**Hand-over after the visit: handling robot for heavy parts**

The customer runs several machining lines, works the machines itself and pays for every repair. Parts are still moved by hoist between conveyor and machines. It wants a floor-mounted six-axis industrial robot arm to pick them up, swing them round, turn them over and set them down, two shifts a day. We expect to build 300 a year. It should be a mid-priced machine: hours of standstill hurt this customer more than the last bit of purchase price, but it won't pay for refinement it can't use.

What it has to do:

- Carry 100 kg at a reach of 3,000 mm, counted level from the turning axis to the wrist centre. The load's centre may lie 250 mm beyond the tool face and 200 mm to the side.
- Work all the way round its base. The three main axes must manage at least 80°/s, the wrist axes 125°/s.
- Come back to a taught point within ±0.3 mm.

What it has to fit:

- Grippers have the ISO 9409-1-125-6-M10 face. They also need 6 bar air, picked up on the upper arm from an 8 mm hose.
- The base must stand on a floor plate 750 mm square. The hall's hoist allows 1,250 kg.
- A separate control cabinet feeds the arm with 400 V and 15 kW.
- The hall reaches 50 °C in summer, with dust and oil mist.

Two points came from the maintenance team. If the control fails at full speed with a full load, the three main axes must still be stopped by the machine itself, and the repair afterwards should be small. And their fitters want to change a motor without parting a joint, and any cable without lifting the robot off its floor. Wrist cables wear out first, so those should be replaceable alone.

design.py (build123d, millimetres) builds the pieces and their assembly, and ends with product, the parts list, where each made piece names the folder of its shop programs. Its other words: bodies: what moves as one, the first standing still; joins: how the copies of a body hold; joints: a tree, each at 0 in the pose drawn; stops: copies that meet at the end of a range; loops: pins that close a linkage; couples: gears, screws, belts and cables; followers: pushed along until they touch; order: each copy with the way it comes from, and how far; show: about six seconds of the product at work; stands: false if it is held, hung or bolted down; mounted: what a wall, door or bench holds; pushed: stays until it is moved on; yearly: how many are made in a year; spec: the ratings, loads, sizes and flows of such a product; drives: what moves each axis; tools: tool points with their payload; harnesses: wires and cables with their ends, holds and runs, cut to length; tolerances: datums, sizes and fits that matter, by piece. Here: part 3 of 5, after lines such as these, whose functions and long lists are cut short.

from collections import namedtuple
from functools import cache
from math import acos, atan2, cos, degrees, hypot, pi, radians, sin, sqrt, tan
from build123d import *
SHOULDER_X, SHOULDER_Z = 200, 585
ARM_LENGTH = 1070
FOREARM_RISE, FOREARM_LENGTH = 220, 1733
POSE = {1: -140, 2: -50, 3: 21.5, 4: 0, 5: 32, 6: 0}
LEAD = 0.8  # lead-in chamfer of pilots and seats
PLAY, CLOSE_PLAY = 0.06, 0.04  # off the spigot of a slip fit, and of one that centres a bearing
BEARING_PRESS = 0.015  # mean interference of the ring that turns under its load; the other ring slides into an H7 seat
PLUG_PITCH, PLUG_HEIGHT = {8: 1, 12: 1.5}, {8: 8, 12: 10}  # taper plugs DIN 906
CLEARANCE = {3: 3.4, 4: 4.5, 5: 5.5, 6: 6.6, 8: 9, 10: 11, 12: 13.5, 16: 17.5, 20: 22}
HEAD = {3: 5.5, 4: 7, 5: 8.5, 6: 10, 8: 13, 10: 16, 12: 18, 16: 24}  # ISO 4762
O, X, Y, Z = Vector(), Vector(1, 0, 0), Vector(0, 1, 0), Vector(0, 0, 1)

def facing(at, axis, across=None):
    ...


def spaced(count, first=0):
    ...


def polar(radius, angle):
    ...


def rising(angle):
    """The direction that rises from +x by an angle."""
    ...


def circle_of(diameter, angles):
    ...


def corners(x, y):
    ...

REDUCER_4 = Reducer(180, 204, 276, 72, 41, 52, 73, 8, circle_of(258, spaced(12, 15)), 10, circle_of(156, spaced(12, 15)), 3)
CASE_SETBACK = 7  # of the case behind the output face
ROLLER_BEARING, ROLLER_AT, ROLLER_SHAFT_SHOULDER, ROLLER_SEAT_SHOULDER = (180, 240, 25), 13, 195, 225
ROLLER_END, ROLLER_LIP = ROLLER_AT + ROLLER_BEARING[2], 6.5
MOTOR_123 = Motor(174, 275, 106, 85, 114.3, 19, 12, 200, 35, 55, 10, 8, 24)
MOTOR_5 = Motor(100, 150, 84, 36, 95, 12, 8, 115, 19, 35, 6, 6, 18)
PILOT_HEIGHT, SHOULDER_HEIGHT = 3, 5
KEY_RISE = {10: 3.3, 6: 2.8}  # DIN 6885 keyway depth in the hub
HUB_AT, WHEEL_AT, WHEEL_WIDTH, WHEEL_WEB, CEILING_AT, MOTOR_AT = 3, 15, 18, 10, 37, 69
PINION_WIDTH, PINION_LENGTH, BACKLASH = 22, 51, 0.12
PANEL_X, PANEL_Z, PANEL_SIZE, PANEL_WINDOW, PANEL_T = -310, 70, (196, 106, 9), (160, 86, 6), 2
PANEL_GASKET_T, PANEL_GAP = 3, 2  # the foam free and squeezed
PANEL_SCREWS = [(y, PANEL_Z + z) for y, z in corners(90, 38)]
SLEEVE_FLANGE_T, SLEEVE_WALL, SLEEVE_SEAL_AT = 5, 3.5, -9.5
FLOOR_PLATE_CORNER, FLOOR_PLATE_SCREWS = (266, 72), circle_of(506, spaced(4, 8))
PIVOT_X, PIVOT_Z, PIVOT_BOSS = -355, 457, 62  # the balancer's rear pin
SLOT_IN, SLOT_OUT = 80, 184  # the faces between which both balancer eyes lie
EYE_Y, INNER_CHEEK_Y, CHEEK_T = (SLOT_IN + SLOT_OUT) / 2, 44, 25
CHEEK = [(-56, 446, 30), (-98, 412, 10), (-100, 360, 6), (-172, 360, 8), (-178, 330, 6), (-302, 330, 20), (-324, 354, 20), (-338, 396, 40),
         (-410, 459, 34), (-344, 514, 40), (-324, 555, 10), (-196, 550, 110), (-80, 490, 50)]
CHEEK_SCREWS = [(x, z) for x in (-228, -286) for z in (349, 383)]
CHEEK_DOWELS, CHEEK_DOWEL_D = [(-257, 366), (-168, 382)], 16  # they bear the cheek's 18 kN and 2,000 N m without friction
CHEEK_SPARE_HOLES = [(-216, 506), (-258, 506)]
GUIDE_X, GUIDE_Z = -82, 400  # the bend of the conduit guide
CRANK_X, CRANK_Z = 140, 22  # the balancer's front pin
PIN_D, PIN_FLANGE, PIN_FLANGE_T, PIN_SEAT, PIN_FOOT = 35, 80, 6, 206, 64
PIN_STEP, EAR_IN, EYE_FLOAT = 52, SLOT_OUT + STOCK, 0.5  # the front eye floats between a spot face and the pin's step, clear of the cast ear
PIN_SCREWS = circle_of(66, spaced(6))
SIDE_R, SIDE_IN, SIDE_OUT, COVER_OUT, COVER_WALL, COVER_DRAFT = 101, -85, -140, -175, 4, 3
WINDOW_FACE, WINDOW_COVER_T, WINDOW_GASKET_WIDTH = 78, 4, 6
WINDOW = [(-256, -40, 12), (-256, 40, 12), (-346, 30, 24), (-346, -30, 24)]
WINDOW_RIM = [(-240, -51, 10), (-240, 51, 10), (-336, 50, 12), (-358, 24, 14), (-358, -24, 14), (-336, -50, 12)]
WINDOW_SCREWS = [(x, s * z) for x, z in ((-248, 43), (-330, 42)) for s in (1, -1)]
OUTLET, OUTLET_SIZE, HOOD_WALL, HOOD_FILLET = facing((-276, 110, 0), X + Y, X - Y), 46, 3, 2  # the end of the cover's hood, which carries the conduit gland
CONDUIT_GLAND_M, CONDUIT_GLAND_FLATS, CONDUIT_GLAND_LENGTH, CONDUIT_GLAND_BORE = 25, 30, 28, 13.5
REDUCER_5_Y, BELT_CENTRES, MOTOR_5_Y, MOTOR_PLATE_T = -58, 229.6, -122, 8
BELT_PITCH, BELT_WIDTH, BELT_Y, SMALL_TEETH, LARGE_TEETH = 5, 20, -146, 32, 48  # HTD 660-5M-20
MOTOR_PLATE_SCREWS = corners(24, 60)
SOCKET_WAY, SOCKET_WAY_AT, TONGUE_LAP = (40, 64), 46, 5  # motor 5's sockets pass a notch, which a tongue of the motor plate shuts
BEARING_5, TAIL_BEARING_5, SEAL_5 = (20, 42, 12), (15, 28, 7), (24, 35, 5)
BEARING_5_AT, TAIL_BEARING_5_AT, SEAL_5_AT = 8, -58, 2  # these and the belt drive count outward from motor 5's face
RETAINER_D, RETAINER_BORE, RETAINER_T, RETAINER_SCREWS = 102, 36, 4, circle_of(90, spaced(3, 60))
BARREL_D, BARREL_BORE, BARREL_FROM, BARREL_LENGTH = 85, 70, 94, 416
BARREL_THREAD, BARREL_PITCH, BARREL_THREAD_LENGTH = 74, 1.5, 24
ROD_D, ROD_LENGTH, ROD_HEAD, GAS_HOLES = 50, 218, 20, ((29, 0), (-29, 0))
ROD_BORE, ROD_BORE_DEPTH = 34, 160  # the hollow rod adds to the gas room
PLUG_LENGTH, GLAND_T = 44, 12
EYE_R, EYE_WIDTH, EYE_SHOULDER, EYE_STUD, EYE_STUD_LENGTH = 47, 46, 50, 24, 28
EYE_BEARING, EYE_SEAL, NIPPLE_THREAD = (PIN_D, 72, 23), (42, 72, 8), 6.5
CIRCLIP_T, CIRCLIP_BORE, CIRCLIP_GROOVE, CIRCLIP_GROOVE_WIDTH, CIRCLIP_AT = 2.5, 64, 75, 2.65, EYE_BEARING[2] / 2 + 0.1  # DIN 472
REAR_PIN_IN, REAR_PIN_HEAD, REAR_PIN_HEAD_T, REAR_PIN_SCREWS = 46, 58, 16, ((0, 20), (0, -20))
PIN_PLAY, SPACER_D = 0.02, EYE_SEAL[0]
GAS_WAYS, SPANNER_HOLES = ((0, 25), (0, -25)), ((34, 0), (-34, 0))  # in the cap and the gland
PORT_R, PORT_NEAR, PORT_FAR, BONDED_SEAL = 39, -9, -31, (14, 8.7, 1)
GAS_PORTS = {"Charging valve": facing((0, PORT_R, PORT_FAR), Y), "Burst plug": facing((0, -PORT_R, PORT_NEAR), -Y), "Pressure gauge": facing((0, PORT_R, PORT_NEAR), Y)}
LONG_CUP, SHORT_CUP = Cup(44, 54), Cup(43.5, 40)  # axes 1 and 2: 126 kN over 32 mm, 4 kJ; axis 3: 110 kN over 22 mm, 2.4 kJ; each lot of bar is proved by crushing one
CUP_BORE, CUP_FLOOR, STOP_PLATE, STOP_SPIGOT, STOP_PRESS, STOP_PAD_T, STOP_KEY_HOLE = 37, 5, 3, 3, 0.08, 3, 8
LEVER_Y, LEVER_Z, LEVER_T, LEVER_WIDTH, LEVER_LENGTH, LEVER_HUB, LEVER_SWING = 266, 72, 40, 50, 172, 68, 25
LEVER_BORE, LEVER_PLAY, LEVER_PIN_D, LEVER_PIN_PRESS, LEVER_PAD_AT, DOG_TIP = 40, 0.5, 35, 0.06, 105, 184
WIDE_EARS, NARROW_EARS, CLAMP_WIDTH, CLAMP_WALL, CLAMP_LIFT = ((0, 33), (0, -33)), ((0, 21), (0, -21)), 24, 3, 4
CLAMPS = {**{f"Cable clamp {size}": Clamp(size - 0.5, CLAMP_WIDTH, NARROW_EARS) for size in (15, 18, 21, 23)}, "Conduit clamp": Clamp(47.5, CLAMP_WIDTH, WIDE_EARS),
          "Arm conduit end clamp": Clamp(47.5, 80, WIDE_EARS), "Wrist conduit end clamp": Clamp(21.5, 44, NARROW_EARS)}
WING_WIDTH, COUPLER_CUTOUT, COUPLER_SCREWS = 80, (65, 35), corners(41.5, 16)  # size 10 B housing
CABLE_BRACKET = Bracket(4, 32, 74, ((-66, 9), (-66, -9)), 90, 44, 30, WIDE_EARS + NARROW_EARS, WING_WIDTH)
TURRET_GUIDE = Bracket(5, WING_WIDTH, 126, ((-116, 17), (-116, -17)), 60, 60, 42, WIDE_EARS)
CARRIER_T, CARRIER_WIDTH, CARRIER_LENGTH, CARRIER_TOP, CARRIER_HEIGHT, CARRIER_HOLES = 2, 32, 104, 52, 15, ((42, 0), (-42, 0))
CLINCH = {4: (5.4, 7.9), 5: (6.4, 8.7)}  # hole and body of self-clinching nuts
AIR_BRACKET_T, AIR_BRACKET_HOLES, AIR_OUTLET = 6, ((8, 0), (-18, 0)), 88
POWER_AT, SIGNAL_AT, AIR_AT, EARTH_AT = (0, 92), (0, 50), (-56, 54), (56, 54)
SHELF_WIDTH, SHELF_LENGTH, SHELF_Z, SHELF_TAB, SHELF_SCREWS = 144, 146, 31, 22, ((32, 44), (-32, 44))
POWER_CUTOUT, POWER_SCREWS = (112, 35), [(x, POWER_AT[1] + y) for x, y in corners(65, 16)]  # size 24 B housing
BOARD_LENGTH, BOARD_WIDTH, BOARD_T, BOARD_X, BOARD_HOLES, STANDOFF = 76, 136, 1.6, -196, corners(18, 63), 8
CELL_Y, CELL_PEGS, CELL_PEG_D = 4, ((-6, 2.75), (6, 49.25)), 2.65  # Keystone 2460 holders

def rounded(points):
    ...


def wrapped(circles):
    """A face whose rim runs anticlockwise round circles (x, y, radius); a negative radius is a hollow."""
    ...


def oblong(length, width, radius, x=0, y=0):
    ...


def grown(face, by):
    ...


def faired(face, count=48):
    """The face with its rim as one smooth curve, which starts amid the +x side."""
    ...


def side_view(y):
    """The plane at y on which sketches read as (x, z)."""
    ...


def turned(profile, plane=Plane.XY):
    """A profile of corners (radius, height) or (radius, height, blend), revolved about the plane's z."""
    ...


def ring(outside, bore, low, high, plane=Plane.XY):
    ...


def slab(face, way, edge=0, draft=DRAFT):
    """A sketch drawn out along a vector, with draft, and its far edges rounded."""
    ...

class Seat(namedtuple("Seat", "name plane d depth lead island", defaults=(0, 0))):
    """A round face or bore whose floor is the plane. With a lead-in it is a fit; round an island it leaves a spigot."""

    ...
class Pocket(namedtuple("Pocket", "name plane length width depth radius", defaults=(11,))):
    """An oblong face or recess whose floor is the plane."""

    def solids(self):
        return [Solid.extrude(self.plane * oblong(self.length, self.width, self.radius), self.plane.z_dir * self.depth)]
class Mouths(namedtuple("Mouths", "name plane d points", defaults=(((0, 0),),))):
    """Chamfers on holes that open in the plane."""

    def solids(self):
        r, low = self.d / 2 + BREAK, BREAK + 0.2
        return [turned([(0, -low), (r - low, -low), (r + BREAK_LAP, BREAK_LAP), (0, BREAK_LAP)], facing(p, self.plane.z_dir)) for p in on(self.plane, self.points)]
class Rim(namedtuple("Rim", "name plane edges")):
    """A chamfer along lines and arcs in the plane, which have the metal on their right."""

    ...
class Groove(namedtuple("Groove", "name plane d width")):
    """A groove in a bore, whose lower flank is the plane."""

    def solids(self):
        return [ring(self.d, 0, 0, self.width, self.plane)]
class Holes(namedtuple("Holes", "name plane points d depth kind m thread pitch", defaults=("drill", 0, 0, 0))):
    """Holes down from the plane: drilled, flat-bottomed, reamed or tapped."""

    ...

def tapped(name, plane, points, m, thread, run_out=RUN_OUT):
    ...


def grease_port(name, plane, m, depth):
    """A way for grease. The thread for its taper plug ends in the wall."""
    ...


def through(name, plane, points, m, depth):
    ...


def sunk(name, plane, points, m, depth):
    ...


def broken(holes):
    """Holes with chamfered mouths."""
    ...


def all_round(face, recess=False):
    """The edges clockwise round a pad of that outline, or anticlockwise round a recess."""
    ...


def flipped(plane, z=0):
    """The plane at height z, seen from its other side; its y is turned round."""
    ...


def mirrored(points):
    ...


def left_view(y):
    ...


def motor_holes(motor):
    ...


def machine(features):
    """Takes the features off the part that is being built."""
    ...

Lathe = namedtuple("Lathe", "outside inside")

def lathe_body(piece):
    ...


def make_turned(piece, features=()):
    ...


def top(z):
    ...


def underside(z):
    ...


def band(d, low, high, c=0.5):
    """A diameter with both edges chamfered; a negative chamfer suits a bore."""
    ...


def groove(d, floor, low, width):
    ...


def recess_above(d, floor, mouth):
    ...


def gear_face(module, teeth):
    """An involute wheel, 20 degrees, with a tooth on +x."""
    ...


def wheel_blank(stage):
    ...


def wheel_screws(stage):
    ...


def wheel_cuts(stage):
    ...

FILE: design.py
def make_centre_gear(stage):
    with BuildPart() as gear:
        extrude(gear_face(stage.module, stage.wheel), WHEEL_WIDTH, dir=Z)
        add(turned([(0, 0), *wheel_blank(stage).inside, (0, WHEEL_WIDTH)]), mode=Mode.SUBTRACT)
        machine(wheel_cuts(stage))
    return gear.part


def pinion_blank(stage, motor):
    tip, hub, step = stage.module * (stage.pinion + 2) / 2, stage.pinion_hub / 2, PINION_LENGTH - PINION_WIDTH
    return Lathe([(hub - 1, 0), (hub, 1), (hub, step - 1), (hub + 1, step), (tip, step), (tip, PINION_LENGTH)], band(motor.shaft, 0, PINION_LENGTH, -0.5))


def keyway(shaft, key, low, high):
    return Solid.make_box(shaft / 2 + KEY_RISE[key], key, high - low, Plane((0, -key / 2, low)))


def make_pinion(stage, motor):
    blank, step = pinion_blank(stage, motor), PINION_LENGTH - PINION_WIDTH
    with BuildPart() as pinion:
        extrude(top(step) * gear_face(stage.module, stage.pinion), PINION_WIDTH, dir=Z)
        add(turned([(0, 0), *blank.outside[:4], (0, step)]))
        add([turned([(0, 0), *blank.inside, (0, PINION_LENGTH)]), keyway(motor.shaft, motor.key, 0, PINION_LENGTH)], mode=Mode.SUBTRACT)
    return pinion.part


# ---------------------------------------------------------------- balancer
def barrel_mouth():
    r = BARREL_THREAD / 2
    return [(r + 0.5, 0), (r, 0.5), (r, BARREL_THREAD_LENGTH - 4), (r + 0.3, BARREL_THREAD_LENGTH - 4), (r + 0.3, BARREL_THREAD_LENGTH),
            (BARREL_BORE / 2 + 0.6, BARREL_THREAD_LENGTH), (BARREL_BORE / 2, BARREL_THREAD_LENGTH + 2.5)]


def plug_skin():
    """Shoulder, thread and sealed land of the cap and the gland; z = 0 is the barrel's end."""
    r, land = BARREL_THREAD / 2, (BARREL_BORE - PLAY) / 2
    return [(BARREL_D / 2, 0), (r - 1.2, 0), (r - 1.2, 4), (r, 4), (r, 18), (land, 20),
            *groove(2 * land, PLUG_GROOVE_D, PLUG_GROOVE, BACKUP_T + GAS_RING_ROOM), (land, PLUG_LENGTH - 2), (land - 1, PLUG_LENGTH)]


def eye_bore(z):
    """The bearing seat and the circlip grooves of an eye whose centre lies at a height."""
    middle = facing(Z * z, X)
    return [Seat("bearing bore", middle.offset(-EYE_WIDTH / 2 - 1), EYE_BEARING[1], EYE_WIDTH + 1, LEAD),
            *[Groove("circlip groove", middle.offset(low), CIRCLIP_GROOVE, CIRCLIP_GROOVE_WIDTH) for low in (CIRCLIP_AT, -CIRCLIP_AT - CIRCLIP_GROOVE_WIDTH)]]


# Cap and gland seal on a hard O-ring; a back-up ring on its outer side shuts the gap.
PLUG_GROOVE, PLUG_GROOVE_D, BACKUP_T, GAS_RING, GAS_RING_ROOM = 32, 65.2, 1.4, (65, 3), 4
# From outside, the gland holds a wiper, a seal, the bronze guide in its own fill of grease, and the gas seal; the rod's head rides on a guide band in 30 ml of oil.
ROD_SEALS_AT, ROD_SEAL_D, ROD_SEAL_WIDTH, WIPER_AT, WIPER_WIDTH, GREASE_GROOVE_AT = (-2, 33), ROD_D + 8, 6, -9, 4, 16
GUIDE_BAND_AT, GUIDE_BAND_BORE, GUIDE_BAND_WIDTH = 5, 67, 9.7
EYE_NECK, EYE_TIP, EYE_FLAT_DEPTH = 22, 2 - EYE_R, EYE_R - EYE_WIDTH / 2 + 1
BARREL = Lathe(band(BARREL_D, 0, BARREL_LENGTH), [*barrel_mouth(), *[(r, BARREL_LENGTH - z) for r, z in reversed(barrel_mouth())]])
# The rear eye is one piece with the cap, so the gas ports always stand square to the pin, midway between the cheeks.
CAP_EYE_CUTS = [*[Pocket("flat", facing(way * EYE_WIDTH / 2 - Z * (BARREL_FROM + 10), way, Z), 2 * (EYE_SHOULDER + 10), 2 * EYE_R + 20, EYE_FLAT_DEPTH) for way in (X, -X)], *eye_bore(-BARREL_FROM)]
CAP_GREASE_HOLE, CAP_GAS_WAYS = [grease_port("grease hole", underside(EYE_TIP - BARREL_FROM), 8, 14)], [Holes("gas ways", top(PLUG_LENGTH), GAS_WAYS, 6, PLUG_LENGTH - PORT_FAR)]
CAP_PORTS = [f for port in GAS_PORTS.values() for f in (Seat("seat of the bonded seal", port, 16, 4), tapped("gas port", port, [(0, 0)], 8, 13))]
GLAND_CUTS = [Holes("spanner holes", underside(-GLAND_T), SPANNER_HOLES, 6, 7)]
GLAND_BORE = band(ROD_D, -GLAND_T, PLUG_LENGTH, -1)
GLAND_GROOVES = sorted([(WIPER_AT, WIPER_WIDTH), (GREASE_GROOVE_AT, 5), *[(z, ROD_SEAL_WIDTH) for z in ROD_SEALS_AT]])
GLAND = Lathe([*band(BARREL_D, -GLAND_T, 0, 3)[:2], *plug_skin()],
              [*GLAND_BORE[:2], *[corner for z, width in GLAND_GROOVES for corner in groove(ROD_D, ROD_SEAL_D, z, width)], *GLAND_BORE[2:]])
ROD_R, ROD_HEAD_D = (ROD_D - 0.08) / 2, BARREL_BORE - 1
ROD_HEAD_RIM = band(ROD_HEAD_D, 0, ROD_HEAD, 1)
ROD = Lathe([*ROD_HEAD_RIM[:2], *groove(ROD_HEAD_D, GUIDE_BAND_BORE, GUIDE_BAND_AT, GUIDE_BAND_WIDTH), *ROD_HEAD_RIM[2:], (ROD_R, ROD_HEAD), (ROD_R, ROD_LENGTH - 4), (ROD_R - 1.5, ROD_LENGTH)], None)
ROD_CUTS = [tapped("eye stud", top(ROD_LENGTH), [(0, 0)], EYE_STUD, 33), Holes("gas room", underside(0), [(0, 0)], ROD_BORE, ROD_BORE_DEPTH, "flat"),
            Holes("gas ways", underside(0), GAS_HOLES, 5, ROD_HEAD + 1)]
EYE_NECK_Z = sqrt(EYE_R ** 2 - EYE_NECK ** 2)
EYE_END = EYE_SHOULDER + EYE_STUD_LENGTH
EYE_SHANK = [(EYE_NECK, EYE_NECK_Z), (EYE_NECK, EYE_SHOULDER), (9.8, EYE_SHOULDER), (9.8, EYE_SHOULDER + 6), (EYE_STUD / 2, EYE_SHOULDER + 6), (EYE_STUD / 2, EYE_END - 2), (EYE_STUD / 2 - 2, EYE_END)]
EYE_CUTS = [*[Seat("flat", facing(way * EYE_WIDTH / 2, way), 2 * EYE_R - 6, EYE_FLAT_DEPTH) for way in (X, -X)], *eye_bore(0)]
EYE_NIPPLE = facing(Y * -EYE_TIP, Y)  # the arm's knuckle covers the front eye's tip, so its nipple looks down, out of the slot
EYE_GREASE_HOLE = [Seat("nipple spot face", EYE_NIPPLE, 30, EYE_R + EYE_TIP + 1), grease_port("grease hole", EYE_NIPPLE, 8, 14)]


def make_barrel():
    return make_turned(BARREL)


def cap_blank():
    with BuildPart() as blank:
        with Locations(-Z * BARREL_FROM):
            Sphere(EYE_R, rotation=(0, 0, 90))
        add(turned([(0, -BARREL_FROM), (BARREL_D / 2, -BARREL_FROM), *plug_skin(), (0, PLUG_LENGTH)]))
        split(bisect_by=top(EYE_TIP - BARREL_FROM))
    return blank.part


def make_cap():
    with BuildPart() as cap:
        add(cap_blank())
        machine(CAP_EYE_CUTS + CAP_GREASE_HOLE + CAP_GAS_WAYS + CAP_PORTS)
    return cap.part


def make_gland():
    return make_turned(GLAND, GLAND_CUTS)


def make_rod():
    return make_turned(ROD, ROD_CUTS)


def eye_blank():
    with BuildPart() as blank:
        Sphere(EYE_R, rotation=(0, 0, 90))
        add(turned([(0, 0), (EYE_NECK, 0), *EYE_SHANK[1:], (0, EYE_END)]))
        split(bisect_by=top(EYE_TIP))
    return blank.part


def make_eye():
    with BuildPart() as eye:
        add(eye_blank())
        machine(EYE_CUTS + EYE_GREASE_HOLE)
    return eye.part


def journal(d, low, high):
    """A ground diameter with a lead-in below, and a relief under the shoulder above."""
    r = (d - PIN_PLAY) / 2
    return [(r - 1.2, low), (r, low + 3), (r, high - 3), (r - 0.5, high - 3), (r - 0.5, high)]


PIN_STEP_AT = SLOT_OUT + EYE_FLOAT - PIN_SEAT
FRONT_PIN = Lathe([*journal(PIN_D, PIN_FOOT - PIN_SEAT, PIN_STEP_AT), *journal(PIN_STEP, PIN_STEP_AT, 0), *band(PIN_FLANGE, 0, PIN_FLANGE_T, LEAD)], None)
REAR_PIN = Lathe([*journal(PIN_D, REAR_PIN_IN - SLOT_OUT, 0), *band(REAR_PIN_HEAD - PLAY, 0, REAR_PIN_HEAD_T, LEAD)], None)
FRONT_PIN_CUTS = [through("flange screws", top(PIN_FLANGE_T), PIN_SCREWS, 6, PIN_FLANGE_T), tapped("puller thread", top(PIN_FLANGE_T), [(0, 0)], 10, 14)]
REAR_PIN_CUTS = [tapped("keeper screws", top(REAR_PIN_HEAD_T), REAR_PIN_SCREWS, 6, 10)]
SPACER_LENGTH = (SLOT_OUT - SLOT_IN - EYE_BEARING[2]) / 2 - 0.25
SPACER = Lathe(band(SPACER_D, 0, SPACER_LENGTH, 1), band(PIN_D + 0.15, 0, SPACER_LENGTH, -LEAD))


def make_front_pin():
    return make_turned(FRONT_PIN, FRONT_PIN_CUTS)


def make_rear_pin():
    return make_turned(REAR_PIN, REAR_PIN_CUTS)


def make_spacer():
    return make_turned(SPACER)


CHEEK_CUTS = [Seat("pin head seat", facing((PIVOT_X, PIVOT_Z, CHEEK_T - REAR_PIN_HEAD_T), Z), REAR_PIN_HEAD, REAR_PIN_HEAD_T, LEAD),
              through("keeper screws and drift hole", facing((PIVOT_X, PIVOT_Z, CHEEK_T - REAR_PIN_HEAD_T), Z), (*REAR_PIN_SCREWS, (0, 0)), 6, CHEEK_T - REAR_PIN_HEAD_T),
              *broken(Holes("dowels", top(CHEEK_T), CHEEK_DOWELS, CHEEK_DOWEL_D, CHEEK_T + 1, "ream")), through("cheek screws", top(CHEEK_T), CHEEK_SCREWS, 16, CHEEK_T),
              *broken(sunk("cheek screw heads", underside(0), mirrored(CHEEK_SCREWS), 16, 16)), Mouths("dowels", underside(0), CHEEK_DOWEL_D, mirrored(CHEEK_DOWELS)),
              tapped("conduit guide", underside(0), [(GUIDE_X + x, y - GUIDE_Z) for x, y in TURRET_GUIDE.holes], 6, 13),
              *broken(tapped("dress pack holes", underside(0), mirrored(CHEEK_SPARE_HOLES), 10, 15))]
CHEEK_RIMS = [Rim("outline", top(CHEEK_T), all_round(rounded(CHEEK))), Rim("outline", underside(0), all_round(rounded([(x, -y, r) for x, y, r in CHEEK])))]


def make_cheek():
    with BuildPart() as cheek:
        extrude(rounded(CHEEK), CHEEK_T, dir=Z)
        machine(CHEEK_CUTS + CHEEK_RIMS)
    return cheek.part


# ---------------------------------------------------------------- stop cups and axis 1's stop lever
CUP_HOLE = [through("screw hole", underside(0), [(0, 0)], 8, CUP_FLOOR)]
PAD_PLATE = Lathe([*band(CUP_BORE + STOP_PRESS, -STOP_SPIGOT, 0)[:2], ((CUP_BORE + STOP_PRESS) / 2, 0), *band(LONG_CUP.d, 0, STOP_PLATE)], None)
PAD_PLATE_HOLE = [Holes("way for the key", top(STOP_PLATE), [(0, 0)], STOP_KEY_HOLE, STOP_PLATE + STOP_SPIGOT + 4)]


def cup_body(cup):
    return Lathe(band(cup.d, 0, cup.length), [(0, 0), (0, CUP_FLOOR), *recess_above(CUP_BORE, CUP_FLOOR, cup.length)])


def make_stop_cup(cup):
    return make_turned(cup_body(cup), CUP_HOLE)


def make_pad_plate():
    return make_turned(PAD_PLATE, PAD_PLATE_HOLE)


LEVER_PIN_HEAD = LEVER_T + 2 * LEVER_PLAY
LEVER_PIN = Lathe([*band(LEVER_PIN_D + LEVER_PIN_PRESS, -40, 0, 1.5)[:2], ((LEVER_PIN_D + LEVER_PIN_PRESS) / 2, 0), *band(LEVER_BORE - 0.2, 0, LEVER_PIN_HEAD)[:2],
                   ((LEVER_BORE - 0.2) / 2, LEVER_PIN_HEAD), *band(LEVER_WIDTH, LEVER_PIN_HEAD, LEVER_PIN_HEAD + 5, LEAD)], None)
LEVER_PIN_CUTS = [tapped("puller thread", top(LEVER_PIN_HEAD + 5), [(0, 0)], 12, 18)]


def lever_outline():
    hub, half = LEVER_HUB / 2, LEVER_WIDTH / 2
    flank = [(-hub, hub, 30), (20, hub, 30), (40, half, 30), (LEVER_LENGTH, half, 22)]
    return rounded([*[(x, -y, r) for x, y, r in flank], *reversed(flank)])


LEVER_CUTS = [Seat("pivot bore", top(-0.5), LEVER_BORE, LEVER_T + 0.5, LEAD), *[Rim("outline", side, all_round(lever_outline())) for side in (top(LEVER_T), underside(0))],
              Mouths("pivot bore", underside(0), LEVER_BORE)]


def make_stop_lever():
    with BuildPart() as lever:
        extrude(lever_outline(), LEVER_T, dir=Z)
        machine(LEVER_CUTS)
    return lever.part


def make_lever_pin():
    return make_turned(LEVER_PIN, LEVER_PIN_CUTS)


# ================================================================ sheet pieces, bent with an inner radius of one thickness
MOTOR_PLATE_SIZE, TENSION_TRAVEL = (118, 138, 26), 4
MOTOR_PLATE_CUTS = [Seat("motor pilot", top(-0.5), MOTOR_5.pilot, MOTOR_PLATE_T + 0.5, LEAD), tapped("motor screws", top(MOTOR_PLATE_T), motor_holes(MOTOR_5), 8, MOTOR_PLATE_T + 3)]


def motor_plate_face():
    with BuildSketch() as face:
        add([oblong(*MOTOR_PLATE_SIZE), oblong(*[side + 2 * TONGUE_LAP for side in SOCKET_WAY], 8, SOCKET_WAY_AT)])
        Circle(MOTOR_5.pilot / 2 - 1.5, mode=Mode.SUBTRACT)
        with Locations(*MOTOR_PLATE_SCREWS):
            SlotCenterToCenter(TENSION_TRAVEL, CLEARANCE[6], mode=Mode.SUBTRACT)
    return face.face()


def make_motor_plate():
    with BuildPart() as plate:
        extrude(motor_plate_face(), MOTOR_PLATE_T, dir=Z)
        machine(MOTOR_PLATE_CUTS)
    return plate.part


BEARING_5_END = BEARING_5_AT + BEARING_5[2]

RETAINER_RECESS = BEARING_5_END - (MOTOR_5_Y - SIDE_OUT)  # it centres on the bearing's outer ring, which stands proud by this
RETAINER_CUTS = [Seat("bearing recess", top(RETAINER_T - RETAINER_RECESS), BEARING_5[1] + 0.2, RETAINER_RECESS)]


def retainer_face():
    with BuildSketch() as face:
        Circle(RETAINER_D / 2)
        Circle(RETAINER_BORE / 2, mode=Mode.SUBTRACT)
        with Locations(*RETAINER_SCREWS):
            Circle(CLEARANCE[4] / 2, mode=Mode.SUBTRACT)
    return face.face()


def make_retainer():
    with BuildPart() as retainer:
        extrude(retainer_face(), RETAINER_T, dir=Z)
        machine(RETAINER_CUTS)
    return retainer.part


def window_gasket_face():
    with BuildSketch() as face:
        add(grown(rounded(WINDOW), WINDOW_GASKET_WIDTH))
        add(rounded(WINDOW), mode=Mode.SUBTRACT)
    return face.face()


def make_window_gasket():
    with BuildPart() as gasket:
        extrude(window_gasket_face(), PANEL_GASKET_T, dir=Z)
    return gasket.part


def hood(foot, wall=0):
    """The sections of the window cover's hood, or with a wall those of the room in it."""
    side = OUTLET_SIZE - 2 * wall
    return [side_view(WINDOW_FACE + WINDOW_COVER_T) * faired(foot), flipped(OUTLET, -wall) * faired(oblong(side, side, side / 2 - 6))]


GLAND_HOLE = [Holes("conduit gland", OUTLET, [(0, 0)], CONDUIT_GLAND_M + 0.5, HOOD_WALL + 1)]


def window_cover_moulding():
    """Its rim seats on the wrist, and squeezes the gasket in a recess."""
    with BuildPart() as cover:
        add(slab(side_view(WINDOW_FACE) * rounded(WINDOW_RIM), Y * WINDOW_COVER_T))
        loft(hood(grown(rounded(WINDOW), 1.5 * HOOD_WALL)))
        fillet(cover.faces().filter_by(Axis.Y).sort_by(Axis.Y)[-1].inner_wires()[0].edges(), WINDOW_COVER_T / 2)
        fillet(cover.faces().filter_by(OUTLET)[0].edges(), HOOD_FILLET + HOOD_WALL)
        loft(hood(rounded(WINDOW), HOOD_WALL), mode=Mode.SUBTRACT)
        extrude(side_view(WINDOW_FACE) * faired(rounded(WINDOW)), WINDOW_COVER_T, dir=Y, mode=Mode.SUBTRACT)
        fillet(cover.faces().filter_by(OUTLET).sort_by(Axis(O, OUTLET.z_dir))[0].edges(), HOOD_FILLET)
        add(slab(side_view(WINDOW_FACE) * grown(rounded(WINDOW), WINDOW_GASKET_WIDTH + 0.6), Y * PANEL_GAP, PANEL_GAP / 2, 0), mode=Mode.SUBTRACT)
        machine([through("screws", left_view(WINDOW_FACE + WINDOW_COVER_T), WINDOW_SCREWS, 4, WINDOW_COVER_T)])
    return cover.part


def make_window_cover():
    with BuildPart() as cover:
        add(window_cover_moulding())
        machine(GLAND_HOLE)
    return cover.part


def bent_strip(section, width):
    return Solid.extrude(side_view(-width / 2) * rounded(section), Y * width)


def on_tongue(b):
    return facing(rising(b.angle) * b.seat, rising(b.angle - 90), rising(b.angle))


def bracket_threads(b):
    return [tapped("threads", on_tongue(b), b.threads, b.m, b.t + 2)]


def bracket_head(b):
    return oblong(2 * (b.tongue - b.seat), b.head, 4)


def make_bracket(b):
    t, tip = b.t, Vector(*polar(b.tongue, b.angle))
    inner = tip + Vector(*polar(t, b.angle + 90))
    with BuildPart() as bracket:
        add(bent_strip([(-b.foot, 0), (0, 0, 2 * t), (tip.X, tip.Y), (inner.X, inner.Y), (-t * tan(radians(b.angle / 2)), t, t), (-b.foot, t)], b.width))
        if b.head:
            extrude(on_tongue(b) * bracket_head(b), t, dir=-on_tongue(b).z_dir)
        if b.window:
            extrude(on_tongue(b) * oblong(*b.window, 2), t, both=True, mode=Mode.SUBTRACT)
        machine([through("screws", top(t), b.holes, 6, t), *bracket_threads(b)])
    return bracket.part


def carrier_wings():
    return oblong(CLAMP_WIDTH + 6, WING_WIDTH + 2, 4)


def make_conduit_carrier():
    t, h, a, b = CARRIER_T, CARRIER_HEIGHT, CARRIER_TOP / 2, CARRIER_LENGTH / 2
    half = [(a - t, h - t, t), (a - t, 0, 2 * t), (b, 0, 0), (b, t, 0), (a, t, t), (a, h, 2 * t)]
    with BuildPart() as carrier:
        add(bent_strip([*half, *[(-x, z, r) for x, z, r in reversed(half)]], CARRIER_WIDTH))
        extrude(top(h) * carrier_wings(), t, dir=-Z)
        machine([through("screws", top(t), CARRIER_HOLES, 6, t), Holes("clinch nuts", top(h), WIDE_EARS + NARROW_EARS, CLINCH[5][0], t + 1)])
    return carrier.part


def air_bracket_face():
    with BuildSketch() as face:
        add(oblong(180, 28, 9, 62))
        with Locations(*AIR_BRACKET_HOLES):
            Circle(CLEARANCE[6] / 2, mode=Mode.SUBTRACT)
        with Locations((AIR_OUTLET, 0)):
            Circle(7.2, mode=Mode.SUBTRACT)
    return face.face()


def make_air_bracket():
    with BuildPart() as bracket:
        extrude(air_bracket_face(), AIR_BRACKET_T, dir=Z)
    return bracket.part


def floor_plate_face():
    x, y = FLOOR_PLATE_CORNER
    with BuildSketch() as face:
        add(rounded([(*tuple(Vector(x, side * y).rotate(Axis.Z, a))[:2], 20) for a in spaced(4) for side in (-1, 1)]))
        with Locations(*FLOOR_PLATE_SCREWS):
            Circle(CLEARANCE[5] / 2, mode=Mode.SUBTRACT)
    return face.face()


def make_floor_plate():
    with BuildPart() as plate:
        extrude(floor_plate_face(), PANEL_T, dir=Z)
    return plate.part


def panel_face():
    with BuildSketch() as face:
        add(oblong(*PANEL_SIZE, 0, PANEL_Z))
        add(oblong(*POWER_CUTOUT, 2, *POWER_AT), mode=Mode.SUBTRACT)
        for points, d in (([SIGNAL_AT], 20.4), ([AIR_AT], 14.4), ([EARTH_AT, *PANEL_SCREWS], CLEARANCE[5]), (POWER_SCREWS, CLINCH[4][0]), (SHELF_SCREWS, CLEARANCE[4])):
            with Locations(*points):
                Circle(d / 2, mode=Mode.SUBTRACT)
    return face.face()


def make_connector_plate():
    with BuildPart() as plate:
        extrude(panel_face(), PANEL_T, dir=Z)
    return plate.part


def panel_gasket_face():
    with BuildSketch() as face:
        add(oblong(*PANEL_SIZE, 0, PANEL_Z))
        add(oblong(*PANEL_WINDOW, 0, PANEL_Z), mode=Mode.SUBTRACT)
        with Locations(*PANEL_SCREWS):
            Circle(CLEARANCE[5] / 2, mode=Mode.SUBTRACT)
    return face.face()


def make_panel_gasket():
    with BuildPart() as gasket:
        extrude(panel_gasket_face(), PANEL_GASKET_T, dir=Z)
    return gasket.part


SHELF_X, STANDOFF_D = PANEL_X - PANEL_GAP, 4.2  # the back of the plate; the hole of a self-clinching standoff M3
STANDOFFS = [(BOARD_X - SHELF_X + x, y) for x, y in BOARD_HOLES]


def shelf_floor():
    with BuildSketch() as face:
        add(oblong(SHELF_LENGTH - 3 * PANEL_T, SHELF_WIDTH, 4, (SHELF_LENGTH + 3 * PANEL_T) / 2))
        with Locations(*STANDOFFS):
            Circle(STANDOFF_D / 2, mode=Mode.SUBTRACT)
    return face.face()


def make_board_shelf():
    t = PANEL_T
    with BuildPart() as shelf:
        extrude(shelf_floor(), t, dir=Z)
        with Locations(*[(0, y) for y, _ in SHELF_SCREWS]):
            add(bent_strip([(0, 0, 2 * t), (4 * t, 0), (4 * t, t), (t, t, t), (t, SHELF_TAB), (0, SHELF_TAB)], SHELF_TAB))
        machine([Holes("clinch nuts", Plane.YZ.offset(t), [(y, z - SHELF_Z) for y, z in SHELF_SCREWS], CLINCH[4][0], t + 1)])
    return shelf.part


def make_board():
    with BuildPart() as board:
        extrude(oblong(BOARD_LENGTH, BOARD_WIDTH, 3), BOARD_T, dir=Z)
        with Locations(*BOARD_HOLES):
            Hole(1.6)
        with Locations(*[(side * x, side * (CELL_Y + y)) for side in (1, -1) for x, y in CELL_PEGS]):
            Hole(CELL_PEG_D / 2)
    return board.part


# ================================================================ bought pieces
def hexagon(across_flats, low, high):
    return Solid.extrude(top(low) * rounded([polar(across_flats / sqrt(3), a) for a in spaced(6)]), Z * (high - low))


@cache
def make_screw(m, length):  # ISO 4762
    head, key = HEAD[m] / 2, {3: 2.5, 4: 3, 5: 4, 6: 5, 8: 6, 10: 8, 12: 10, 16: 14}[m]
    with BuildPart() as screw:
        add(turned([(0, -length), (m / 2 - 0.5, -length), (m / 2, 0.5 - length), (m / 2, 0), (head, 0), (head, 0.9 * m), (0.88 * head, m), (0, m)]))
        add(hexagon(key, 0.45 * m, m), mode=Mode.SUBTRACT)
    return screw.part


def make_plug(m):  # DIN 906; its taper of 1 in 16 is drawn parallel
    length = PLUG_HEIGHT[m]
    with BuildPart() as plug:
        add(turned([(0, -length), (m / 2 - 0.6, -length), (m / 2, 0.6 - length), (m / 2, 0), (0, 0)]))
        add(hexagon(m / 2, -3 * m / 8, 0), mode=Mode.SUBTRACT)
    return plug.part


def make_nipple():  # DIN 3405 A
    with BuildPart() as nipple:
        add([ring(8, 0, -NIPPLE_THREAD, 0), hexagon(9, 0, 3)])
        add(turned([(0, 1), (1, 1), (3, 3), (0, 3)]), mode=Mode.SUBTRACT)
    return nipple.part


def make_nut(thread, across_flats, height):
    with BuildPart() as nut:
        add(hexagon(across_flats, 0, height))
        Hole(thread / 2)
    return nut.part


def make_clinch_nut(m):
    hole, body = CLINCH[m]
    return make_turned(Lathe([(hole / 2, -0.9), (hole / 2, 0), (body / 2, 0), (body / 2, 2)], [(m / 2, -0.9), (m / 2, 2)]))


def make_gas_fitting(head, height):
    """A valve, burst plug or gauge whose hexagon bears on a bonded seal."""
    with BuildPart() as fitting:
        add([ring(8, 0, -9, 0), hexagon(14, 0, 6), lathe_body(Lathe(band(head, 6, height), None))])
    return fitting.part


def make_clamp(c):
    axis = facing(Z * (c.bore / 2 + CLAMP_LIFT), X)
    with BuildPart() as clamp:
        extrude(oblong(CLAMP_WIDTH, 2 * c.holes[0][1] + 14, 4), CLAMP_WALL, dir=Z)
        add(ring(c.bore + 2 * CLAMP_WALL, c.bore, -CLAMP_WIDTH / 2, c.length - CLAMP_WIDTH / 2, axis))
        machine([through("screws", top(CLAMP_WALL), c.holes, 5, CLAMP_WALL)])
    return clamp.part


def make_dowel(d, length):  # ISO 2338, m6
    return make_turned(Lathe(band(d, 0, length, d / 10), None))


def make_ring(outside, bore, width):
    return make_turned(Lathe([(outside / 2, 0), (outside / 2, width)], [(bore / 2, 0), (bore / 2, width)]))


def make_circlip():  # its lugs are left off
    with BuildPart() as clip:
        add(ring(CIRCLIP_GROOVE, CIRCLIP_BORE, 0, CIRCLIP_T))
        extrude(oblong(20, 10, 1, CIRCLIP_GROOVE / 2), CIRCLIP_T, dir=Z, mode=Mode.SUBTRACT)
    return clip.part


END_WASHER = {8: (40, 8.4, 4), 6: (28, 6.4, 2)}


def make_o_ring(bore, cord):
    with BuildPart() as seal:
        Torus((bore + cord) / 2, cord / 2)
    return seal.part


def make_lip_seal(shaft, outside, width):  # DIN 3760 A
    r, big = shaft / 2, outside / 2
    with BuildPart() as seal:
        add(turned([(r + 1, 0), (big, 0), (big, width), (big - 1.5, width), (big - 1.5, 1.5), (r + 2.5, 1.5), (r + 2, width - 1), (r + 0.6, width - 1), (r - 0.1, width - 2)]))
    return seal.part


def race(size, play=0):  # the balls or rollers of a large bearing are drawn as a ridge on its inner ring
    bore, outside, width = size
    d, ridge = bore + 0.32 * (outside - bore) + 2 * play, 0.4 * (outside - bore)
    return [(d / 2, 0), *groove(d, d + ridge, 0.3 * width - play, 0.4 * width + 2 * play) * (size not in (BEARING_5, TAIL_BEARING_5)), (d / 2, width)]


def make_inner_ring(size):
    return make_turned(Lathe(race(size), [(size[0] / 2, 0), (size[0] / 2, size[2])]))


def make_outer_ring(size):
    return make_turned(Lathe([(size[1] / 2, 0), (size[1] / 2, size[2])], race(size, 0.04)))


def face_seal(r):
    """Bore and cord of the O-ring in a reducer's output face."""
    return 2 * round(hypot(*r.carrier_holes[0]) - r.carrier_m - r.cord), r.cord


def pilot_seal(r):
    return round(r.body - 1.6 * r.cord - 0.4), r.cord


def motor_seal(motor):
    return round(motor.pilot + 2), 2


def face_groove(seal, low, high):
    bore, cord = seal
    return ring(bore + 2.35 * cord, bore - 0.35 * cord, low, high)


def main_bearing(r):
    """Bore, outside and width of a reducer's two angular-contact bearings."""
    return 2 * round(0.43 * r.carrier), r.carrier + 1, round(0.16 * r.length)


def main_bearing_heights(r):
    return 2 * r.carrier_m + 4, r.length - main_bearing(r)[2] - 3


def make_reducer_case(r):
    (bore, outside, width), (low, high), body = main_bearing(r), main_bearing_heights(r), (r.body - PLAY) / 2
    if r is REDUCER_4:
        spigot, shoulder = (ROLLER_BEARING[1] - CLOSE_PLAY) / 2, ROLLER_SEAT_SHOULDER / 2
        front = [(outside / 2, ROLLER_END + 7), (shoulder, ROLLER_END + 7), (shoulder, ROLLER_END), (spigot, ROLLER_END), (spigot, r.head)]
    else:
        front = [*reversed(groove(outside, (bore + outside) / 2, low + width, high - low - width)), (outside / 2, CASE_SETBACK), (body, CASE_SETBACK), (body, r.head)]
    with BuildPart() as case:
        add(turned([*front, *band(r.flange, r.head, r.seat, 1), (body, r.seat), (body, r.length - 1), (body - 1, r.length), (outside / 2, r.length)]))
        add(ring(r.body + 1, r.body - 1.6 * r.cord, r.seat + 7 - 0.67 * r.cord, r.seat + 7 + 0.67 * r.cord), mode=Mode.SUBTRACT)
        machine([through("case screws", top(r.seat), r.case_holes, r.case_m, r.seat - r.head)])
    return case.part


def make_reducer_carrier(r):
    (bore, _, width), (low, high), rim = main_bearing(r), main_bearing_heights(r), (r.carrier - (CLOSE_PLAY if r is REDUCER_4 else PLAY)) / 2
    if r is REDUCER_4:
        flank = [*groove(2 * rim, ROLLER_SHAFT_SHOULDER, ROLLER_END, 6), (rim, r.length)]
    else:
        flank = [(rim, low - 0.05), (bore / 2 - 0.04, low - 0.05), (bore / 2 - 0.04, high + width + 0.05), (rim - 4, high + width + 0.05), (rim - 4, r.length)]
    with BuildPart() as carrier:
        add(turned([(r.bore / 2, 0), (rim - 0.5, 0), (rim, 0.5), *flank, (r.bore / 2, r.length)]))
        add(face_groove(face_seal(r), 0, 0.8 * r.cord), mode=Mode.SUBTRACT)
        machine([Holes("carrier screws", underside(0), r.carrier_holes, r.carrier_m, 2 * r.carrier_m, "flat")])
    return carrier.part


def make_main_bearing(r):  # rings and balls are drawn as one ring
    bore, outside, width = main_bearing(r)
    return make_ring(outside, bore, width)


def make_input_hub(stage):
    pilot, seat, end = (stage.pilot - 0.03) / 2, (stage.bearing[0] + BEARING_PRESS) / 2, CEILING_AT + stage.bearing[2]
    return make_turned(Lathe([(pilot, -30), (pilot, HUB_AT), (stage.hub / 2, HUB_AT), (stage.hub / 2, WHEEL_AT), (pilot, WHEEL_AT), (pilot, CEILING_AT), (seat, CEILING_AT), (seat, end - 0.5), (seat - 0.5, end)],
                             [(stage.sleeve / 2 + 1.5, -30), (stage.sleeve / 2 + 1.5, end)]), [Holes("gear screws", top(WHEEL_AT), wheel_screws(stage), stage.m, WHEEL_AT - HUB_AT, "flat")])


InputGear = namedtuple("InputGear", "sleeve stem length screw seal seal_at")
INPUT_3, INPUT_6 = InputGear(58, 30, 100, 60, (58, 80, 10), 7), InputGear(30, 20, 72, 50, (30, 42, 7), 6)
INPUT_2 = INPUT_3._replace(length=139, screw=100)  # the case is the output, so this gear passes right through the carrier
Pulley = namedtuple("Pulley", "teeth bore hub hub_from web")
PULLEY_SPACER = (26, BEARING_5[0], 2)  # it bears on the bearing's inner ring alone
MOTOR_PULLEY = Pulley(SMALL_TEETH, MOTOR_5.shaft, 38, SHOULDER_HEIGHT, MOTOR_5.shaft_length + 1)
REDUCER_PULLEY = Pulley(LARGE_TEETH, BEARING_5[0], 34, BEARING_5_END + PULLEY_SPACER[2], 38)


def make_input_gear(gear, motor):
    end = motor.shaft_length + 2
    with BuildPart() as part:
        add(lathe_body(Lathe([*band(gear.sleeve, SHOULDER_HEIGHT, end + 5, 1), (gear.stem / 2, end + 5), (gear.stem / 2, gear.length)],
                             [(motor.shaft / 2, SHOULDER_HEIGHT), (motor.shaft / 2, end), (CLEARANCE[motor.end_m] / 2, end), (CLEARANCE[motor.end_m] / 2, gear.length)])))
        add(keyway(motor.shaft, motor.key, 0, end), mode=Mode.SUBTRACT)
    return part.part


def shaft_key(shaft, key, low, high):
    return Solid.make_box(shaft / 2 + KEY_RISE[key] - 0.3, key - 0.02, high - low, Plane((0, 0.01 - key / 2, low)))


def make_input_shaft():
    seat, tail = (BEARING_5[0] + 0.01) / 2, (TAIL_BEARING_5[0] + 0.01) / 2  # k5
    shoulder, end = TAIL_BEARING_5_AT + TAIL_BEARING_5[2], REDUCER_PULLEY.web - 1
    with BuildPart() as shaft:
        add(turned([(0, TAIL_BEARING_5_AT), *band(2 * tail, TAIL_BEARING_5_AT, shoulder)[:2], (tail, shoulder), (9, shoulder), (9, -34), *band(SEAL_5[0], -34, BEARING_5_AT),
                    (seat, BEARING_5_AT), (seat, BEARING_5_END - 1), (10, BEARING_5_END - 1), (10, end), (0, end)]))
        add([make_pulley_key(), ring(6, 0, end - 18, end)], mode=Mode.SUBTRACT)
    return shaft.part


def make_pulley_key():
    with BuildPart() as key, Locations((9.5, 0, REDUCER_PULLEY.hub_from + 7.5)):
        Box(6, 5.98, 14)
    return key.part


def pulley_radius(teeth):
    return teeth * BELT_PITCH / (2 * pi) - 0.57


def make_pulley(teeth, bore, hub, hub_from, web):
    r, low = pulley_radius(teeth), MOTOR_5_Y - BELT_Y - 0.5
    with BuildPart() as pulley:
        add(ring(2 * r, 0, low, low + BELT_WIDTH + 1))
        machine([Holes("teeth", top(low + BELT_WIDTH + 1), circle_of(2 * r - 1.2, spaced(teeth)), 3.1, BELT_WIDTH + 2)])
        add(ring(hub, 0, hub_from, low))
        if teeth == SMALL_TEETH:  # the large pulley has no flanges, so that the belt slides on
            add([ring(2 * r + 5, 0, low - 1, low), ring(2 * r + 5, 0, low + BELT_WIDTH + 1, low + BELT_WIDTH + 2)])
        add([ring(bore, 0, 0, 60), ring(30, 0, web, 60), keyway(bore, 6, 0, 60)], mode=Mode.SUBTRACT)
    return pulley.part


def make_belt():  # its teeth are left off
    with BuildPart() as belt:
        for back, mode in ((1.8, Mode.ADD), (0.02, Mode.SUBTRACT)):
            extrude(wrapped([(0, 0, pulley_radius(LARGE_TEETH) + back), (-BELT_CENTRES, 0, pulley_radius(SMALL_TEETH) + back)]), BELT_WIDTH, dir=Z, mode=mode)
    return belt.part


def sockets(motor):
    """The mouths of a motor's power and encoder socket, and the way that the plugs come out."""
    heights = 26 - motor.length, -motor.length - motor.cap_length / 2
    if motor is MOTOR_5:
        return [(Vector(motor.side / 2 + 14, 18, z), X) for z in heights]
    return [(Vector(motor.side / 2 + motor.socket - 2, -motor.socket, z), -Y) for z in heights]


def motor_inside(motor):
    """Stator outside, rotor diameter, the stack's two ends, and the brake's two ends."""
    return round(0.84 * motor.side), round(0.54 * motor.side), -round(0.72 * motor.length), -motor.flange - 10, 8 - motor.length, -round(0.78 * motor.length)


def make_motor_frame(motor):
    half, notch = motor.side / 2, motor.circle / sqrt(8) - HEAD[motor.m] / 2 - 2
    stator, _, low, high, brake_low, brake_high = motor_inside(motor)
    end = -motor.length - motor.cap_length
    with BuildPart() as frame:
        quarter = [(half, notch - 1, 2), (notch, notch, HEAD[motor.m] / 2 + 1), (notch - 1, half, 2)]
        extrude(top(-motor.length) * rounded([(*polar(hypot(x, y), a + degrees(atan2(y, x))), r) for a in spaced(4) for x, y, r in quarter]), motor.length - 1, dir=Z)
        with Locations(top((low + high) / 2)), PolarLocations(half, 4), Locations((0, -0.5 * notch), (0, 0), (0, 0.5 * notch)):
            Box(0.03 * motor.side, 0.06 * motor.side, high - low, mode=Mode.SUBTRACT)
        with Locations(top(low - 4), top(high + 4)), PolarLocations(half, 4):  # the seams of the end shields
            Box(2, motor.side, 1.5, mode=Mode.SUBTRACT)
        extrude(oblong(motor.side, motor.side, 0.11 * motor.side), motor.flange, dir=-Z)
        add([ring(motor.pilot - PLAY, 0, 0, PILOT_HEIGHT), turned([(0, end), (motor.cap / 2, end, 5), (motor.cap / 2, -motor.length), (0, -motor.length)])])
        with PolarLocations(0.5 * motor.cap - 9, 4, 45):  # the sunk screws of the encoder's cap
            add([ring(6.5, HEAD[3], end, end + 3), hexagon(2.5, end, end + 2)], mode=Mode.SUBTRACT)
        for mouth, out in sockets(motor):
            add(ring(motor.socket - 2, 0, -mouth.X + 0.35 * motor.cap, -1, facing(mouth + Y * motor.socket * (out != X), X)))
            add(ring(motor.socket, 0, -12 if out == X else -1.55 * motor.socket, 0, facing(mouth, out)))
        add([ring(stator, 0, low, high), ring(round(0.7 * motor.side), 0, brake_low, brake_high), ring(round(0.6 * motor.cap), 0, end + 5, -motor.length - 5),
             ring(motor.shaft + 5.08, 0, high, 5), ring(motor.shaft / 2 + 0.08, 0, -motor.length - 5, low)], mode=Mode.SUBTRACT)
        if motor is not MOTOR_5:
            add(face_groove(motor_seal(motor), -1.6, 0), mode=Mode.SUBTRACT)
        machine([Holes("screws", Plane.XY, motor_holes(motor), CLEARANCE[motor.m], motor.flange, "flat")])
    return frame.part


def make_stator(motor):
    stator, rotor, low, high, *_ = motor_inside(motor)
    return make_turned(Lathe([(stator / 2, low), (stator / 2, high)], [(rotor / 2 + 0.8, low), (rotor / 2 + 0.8, high)]))


def make_brake(motor):
    *_, low, high = motor_inside(motor)
    return make_turned(Lathe(band(round(0.7 * motor.side), low, high, 2), band(motor.shaft / 2 + 1, low, high, -1)))


def make_encoder(motor):
    low, high = -motor.length - 28, -motor.length - 5
    return make_turned(Lathe(band(round(0.6 * motor.cap), low, high, 2), band(motor.shaft / 2 + 1, low, high, -1)))


def make_rotor(motor):
    _, rotor, low, high, *_ = motor_inside(motor)
    r, end = motor.shaft / 2, motor.shaft_length
    with BuildPart() as part:
        add(turned([(0, -motor.length - 24), (r / 2, -motor.length - 24), (r / 2, low + 0.1), (r + 6, low + 0.1), (r + 6, low + 10), (rotor / 2, low + 10), (rotor / 2, high - 10), (r + 6, high - 10),
                    (r + 6, high - 0.1), (r + 2.5, high - 0.1), (r + 2.5, SHOULDER_HEIGHT), (r - 0.01, SHOULDER_HEIGHT), (r - 0.01, end - 1), (r - 1, end), (0, end)]))
        add(shaft_key(motor.shaft, motor.key, 9, end - 3))
        add(ring(motor.end_m, 0, end - 18, end), mode=Mode.SUBTRACT)
    return part.part


SOCKET_FLANGE_T, SOCKET_MOUTH, POWER_BACK, COUPLER_BACK = 5, 22, 16, 40


def make_heavy_socket(cutout, back, well):
    """A flanged housing of the B series, with its insert or its closed back behind the plate; pins stand in a deep well, sockets lie flush."""
    length, width = cutout
    with BuildPart() as socket:
        extrude(oblong(length + 28, width + 8, 5), SOCKET_FLANGE_T, dir=Z)
        extrude(oblong(length + 6, width + 3, 5), SOCKET_MOUTH, dir=Z)
        extrude(top(SOCKET_MOUTH) * oblong(length - 2, width - 5, 3), well, dir=-Z, mode=Mode.SUBTRACT)
        extrude(oblong(length - 2, width - 2, 3), back, dir=-Z)
        with Locations(*corners(length / 2 + 9, 16)):
            Hole(CLEARANCE[4] / 2)
    return socket.part


def make_bulkhead(thread, across_flats, nose, bore):
    """A round socket or push-in fitting that a nut holds in a plate."""
    with BuildPart() as part:
        add([ring(thread, 0, -14, 0), hexagon(across_flats, 0, 5), ring(nose, 0, 5, 20)])
        add(ring(bore, 0, -14 if bore < 10 else 8, 20), mode=Mode.SUBTRACT)
    return part.part


def make_conduit_gland():
    """Its socket locks on the conduit's ribs, and its insert seals and grips the cables; the insert's two holes are drawn as one"""
    with BuildPart() as gland:
        add([ring(CONDUIT_GLAND_M, 0, -10, 0), hexagon(CONDUIT_GLAND_FLATS, 0, 6), lathe_body(Lathe(band(CONDUIT_GLAND_FLATS - 1, 6, CONDUIT_GLAND_LENGTH, 1), None))])
        add([ring(CONDUIT_GLAND_BORE, 0, -10, 2), ring(CLAMPS["Wrist conduit end clamp"].bore, 0, 2, CONDUIT_GLAND_LENGTH)], mode=Mode.SUBTRACT)
    return gland.part


BASE = Location()
TURRET = Rot(0, 0, POSE[1])
ARM = TURRET * Pos(SHOULDER_X, 0, SHOULDER_Z) * Rot(0, POSE[2], 0)
ELBOW = ARM * Pos(0, 0, ARM_LENGTH) * Rot(0, POSE[3], 0)
FOREARM = ELBOW * Pos(0, 0, FOREARM_RISE) * Rot(POSE[4], 0, 0)
WRIST = FOREARM * Pos(FOREARM_LENGTH, 0, 0)
TILT = WRIST * Rot(0, POSE[5], 0)
FLANGE = TILT * Rot(POSE[6], 0, 0)


def spot(frame, *point):
    return [round(v, 3) for v in (frame * Pos(*point)).position]


def way(frame, direction=Z):
    return [round(v, 6) for v in (frame * Pos(Vector(direction).normalized())).position - frame.position]


def at(frame, plane, z=0):
    return frame * plane.offset(z).location


REAR_EYE, FRONT_EYE = (TURRET * Pos(PIVOT_X, EYE_Y, PIVOT_Z)).position, (ARM * Pos(CRANK_X, EYE_Y, CRANK_Z)).position
BALANCER, BALANCER_LENGTH = Plane(REAR_EYE, way(TURRET, Y), FRONT_EYE - REAR_EYE).location, (FRONT_EYE - REAR_EYE).length
BARREL_END = BARREL_FROM + BARREL_LENGTH
SHORTEST, LONGEST = BARREL_END + GLAND_T + EYE_SHOULDER, BARREL_END - PLUG_LENGTH - ROD_HEAD + ROD_LENGTH + EYE_SHOULDER
FLIP, PAINTED, EARTH = Rot(180, 0, 0), "Painted screw", "Earth screw"
# screws that turn with a shaft, bear on a gasket or clamp too little to stay tight unaided
LOCK, LOCKED = ", thread lock", ((3, 6), (4, 10), (4, 12), (5, 8), (5, 12), (5, 20), (6, 12), (6, 16), (6, 20), (6, 50), (8, 20), (8, 60), (8, 100), (16, 30))
PLACES, BODIES, HOLDS, JOINS, ORDER = {}, {"base": []}, {}, [], []


def fit(piece, body, *places):
    """Enters copies of a piece on a body, and gives their names."""
    first = len(PLACES.setdefault(piece, []))
    PLACES[piece] += places
    names = [f"{piece}-{first + k + 1}" for k in range(len(places))]
    BODIES.setdefault(body, []).extend(names)
    return names


def put(names, frame=None, direction=Z, travel=60):
    return {"put": names, **({"from": way(frame, direction), "travel": travel} if frame else {})}


def group(name, *steps):
    ORDER.append({"group": name, "steps": list(steps)})
    return ["@" + name]


def pressed(names, into):
    JOINS.extend([name, into, "press"] for name in names)
    return names


def screw_name(kind, m, length):
    return f"{kind} M{m}x{length}" + LOCK * ((m, length) in LOCKED)


def screws(m, length, body, frame, points, kind="Screw", reach=2):
    return put(fit(screw_name(kind, m, length), body, *[frame * Pos(x, y) for x, y in points]), frame, Z, length + reach)


def screws_from_aside(m, length, body, frame, points, kind="Screw", beyond=()):
    """Screws that come in radially before they go down their holes."""
    return [{"put": fit(screw_name(kind, m, length), body, frame * Pos(x, y)),
             "path": [[v * move.length for v in way(frame, move)] for move in (Z * (length + 4), *([Y * (y / 2), beyond] if beyond else [Vector(x, y)]))]} for x, y in points]


def plug(body, frame, m=12):
    return put(fit(f"Grease plug M{m}", body, frame), frame, Z, 20)


def o_ring(size, body, frame):
    return {"put": fit("O-ring {}x{}".format(*size), body, frame), "in_place": "opened"}  # it is stretched or laid into its groove


def reducer(name, r, case_body, case, carrier_body, carrier):
    """The copies of a reducer, and the steps that lay its two O-rings."""
    names = [*fit(f"{name} reducer case", case_body, case), *fit(f"{name} reducer carrier", carrier_body, carrier)]
    if r is not REDUCER_4:
        names += fit(f"{name} reducer bearing", case_body, *[case * Pos(Z * z) for z in main_bearing_heights(r)])
    return names, [o_ring(pilot_seal(r), case_body, case * Pos(Z * (r.seat + 7))), o_ring(face_seal(r), carrier_body, carrier * Pos(Z * 0.4 * r.cord))]


def case_screws(r, length, body, case, kind="Screw"):
    return screws(r.case_m, length, body, case * Pos(Z * r.head) * FLIP, mirrored(r.case_holes), kind)


def carrier_screws(r, length, body, carrier, wall, kind="Screw"):
    return screws(r.carrier_m, length, body, carrier * Pos(Z * -wall) * FLIP, mirrored(r.carrier_holes), kind)


def motor(name, m, body, frame, rotor_body, turn=0):
    names = [n for part in ("frame", "stator", "brake", "encoder") for n in fit(f"{name} motor {part}", body, frame)] + fit(f"{name} motor rotor", rotor_body, frame * Rot(0, 0, turn))
    return [put(names), *([] if m is MOTOR_5 else [o_ring(motor_seal(m), body, frame * Pos(Z * -0.8))])]


def motor_screws(m, length, body, frame):
    return screws(m.m, length, body, frame * Pos(Z * -m.flange) * FLIP, motor_holes(m))


def shaft_end(m, body, frame):
    return [put(fit(f"End washer M{m}", body, frame), frame), screws(m, 20 if m == 8 else 16, body, frame * Pos(Z * END_WASHER[m][2]), [(0, 0)])]


def input_gear(name, m, gear, frame, body):
    return [put(fit(f"{name} input gear", body, frame), frame, Z, 80), screws(m.end_m, gear.screw, body, frame * Pos(Z * gear.length), [(0, 0)])]


def coaxial_drive(axis, gear, body, frame):
    rotor = f"rotor {axis}"
    return group(rotor, *motor("Main", MOTOR_123, body, frame, rotor), *input_gear(f"Axis {axis}", MOTOR_123, gear, frame, rotor))


def pinion_drive(name, axis, m, body, frame, turn):
    rotor, shaft = f"rotor {axis}", frame * Rot(0, 0, turn) * Pos(Z * SHOULDER_HEIGHT)
    return group(rotor, *motor(name, m, body, frame, rotor, turn), put(fit(f"Pinion {axis}", rotor, shaft), frame), *shaft_end(m.end_m, rotor, shaft * Pos(Z * PINION_LENGTH)))


def lip_seal(size, body, frame, into, direction=-Z):
    """The frame's z points from the seal's back to its lip, and so to the grease, except in the balancer's eyes."""
    return put(pressed(fit("Lip seal {}x{}x{}".format(*size), body, frame), into), frame, direction, 130)


def ball_bearing(name, shaft, body, housing_body, frame):
    """Its inner ring is pressed on the shaft; its outer ring slides into the seat."""
    return pressed(fit(f"{name} inner ring", body, frame), shaft) + fit(f"{name} outer ring", housing_body, frame)


def hollow_reducer(axis, r, stage, housing, case_body, case, carrier_body, carrier, toward):
    """The steps that put a hollow reducer with its centre gear into its housing; toward is the pinion's bearing from the axis."""
    body, hub = f"centre gear {axis}", case * Pos(Z * r.length) * Rot(0, 0, toward + 180 / stage.wheel)
    names, rings = reducer(f"Axis {axis}", r, case_body, case, carrier_body, carrier)
    names += fit(f"Axis {axis} input hub", body, hub)
    unit = group(f"reducer {axis}", put(names), *rings, put(fit(f"Centre gear {axis}", body, hub * Pos(Z * WHEEL_AT)), hub),
                 screws(stage.m, 20, body, hub * Pos(Z * (WHEEL_AT + WHEEL_WEB)), wheel_screws(stage)),
                 put(ball_bearing(f"Gear bearing {axis}", names[-1], body, case_body, hub * Pos(Z * CEILING_AT)), hub))
    return [lip_seal(stage.seal, case_body, hub * Pos(Z * (CEILING_AT + stage.bearing[2] + 2 + stage.seal[2])) * FLIP, housing, Z), put(unit, case, -Z, 150)]


def sealed_sleeve(piece, stage, body, frame, travel):
    return put(group(piece.lower(), put(fit(piece, body, frame)), o_ring((stage.sleeve - 3, 2), body, frame * Pos(Z * SLEEVE_SEAL_AT))), frame, Z, travel)


def bracket(piece, body, frame, holes, thickness, direction=Z):
    return [put(fit(piece, body, frame), frame, direction, 20), screws(6, 12 if thickness <= CABLE_BRACKET.t else 16, body, frame * Pos(Z * thickness), holes)]


def clamp(hold, piece, body, frame, reach=2):
    """The steps that screw a clamp down; it is entered as a hold of the wiring."""
    c, name = CLAMPS[piece], fit(piece, body, frame)
    HOLDS[hold] = {"by": name[0], "at": spot(frame, (c.length - CLAMP_WIDTH) / 2, 0, c.bore / 2 + CLAMP_LIFT), "along": way(frame, X)}
    return [put(name, frame, Z, 10), screws(5, 8, body, frame * Pos(Z * CLAMP_WALL), c.holes, reach=reach)]


def clamp_on_bracket(hold, piece, body, frame, b=CABLE_BRACKET, name="Cable bracket"):
    return [*bracket(name, body, frame, b.holes, b.t), *clamp(hold, piece, body, at(frame, on_tongue(b)))]


def clamp_on_carrier(hold, piece, body, frame):
    name = fit("Conduit carrier", body, frame)
    nuts = pressed(fit("Clinch nut M5", body, *[frame * Pos(x, y, CARRIER_HEIGHT - CARRIER_T) * FLIP for x, y in CLAMPS[piece].holes]), name[0])
    return [put(group(f"{hold} carrier", put(name), put(nuts, frame, -Z, 20)), frame, Z, 20), screws(6, 12, body, frame * Pos(Z * CARRIER_T), CARRIER_HOLES),
            *clamp(hold, piece, body, frame * Pos(Z * CARRIER_HEIGHT))]


def stop_pads(body, link, seats, piece="Long stop cup", cup=LONG_CUP):
    for frame in (at(link, seat) for seat in seats):
        name = fit(piece, body, frame)
        plate, pad = pressed(fit("Stop pad plate", body, frame * Pos(Z * cup.length)), name[0]), fit("Stop pad", body, frame * Pos(Z * (cup.length + STOP_PLATE)))
        JOINS.append([*plate, *pad, "glue"])
        yield from (put(name, frame, Z, 20), screws(8, 20, body, frame * Pos(Z * CUP_FLOOR), [(0, 0)]), put(plate, frame, Z, 20), put(pad, frame, Z, 20))


def gas_fitting(piece, frame):
    return [put(fit("Bonded seal", "balancer", frame), frame, Z, 20), put(fit(piece, "balancer", frame * Pos(Z * BONDED_SEAL[2])), frame, Z, 20)]


def bulkhead(piece, body, frame, thickness):
    return [put(fit(piece, body, frame), frame, Z, 20), put(fit(piece + " nut", body, frame * Pos(Z * -thickness) * FLIP), frame, -Z, 20)]
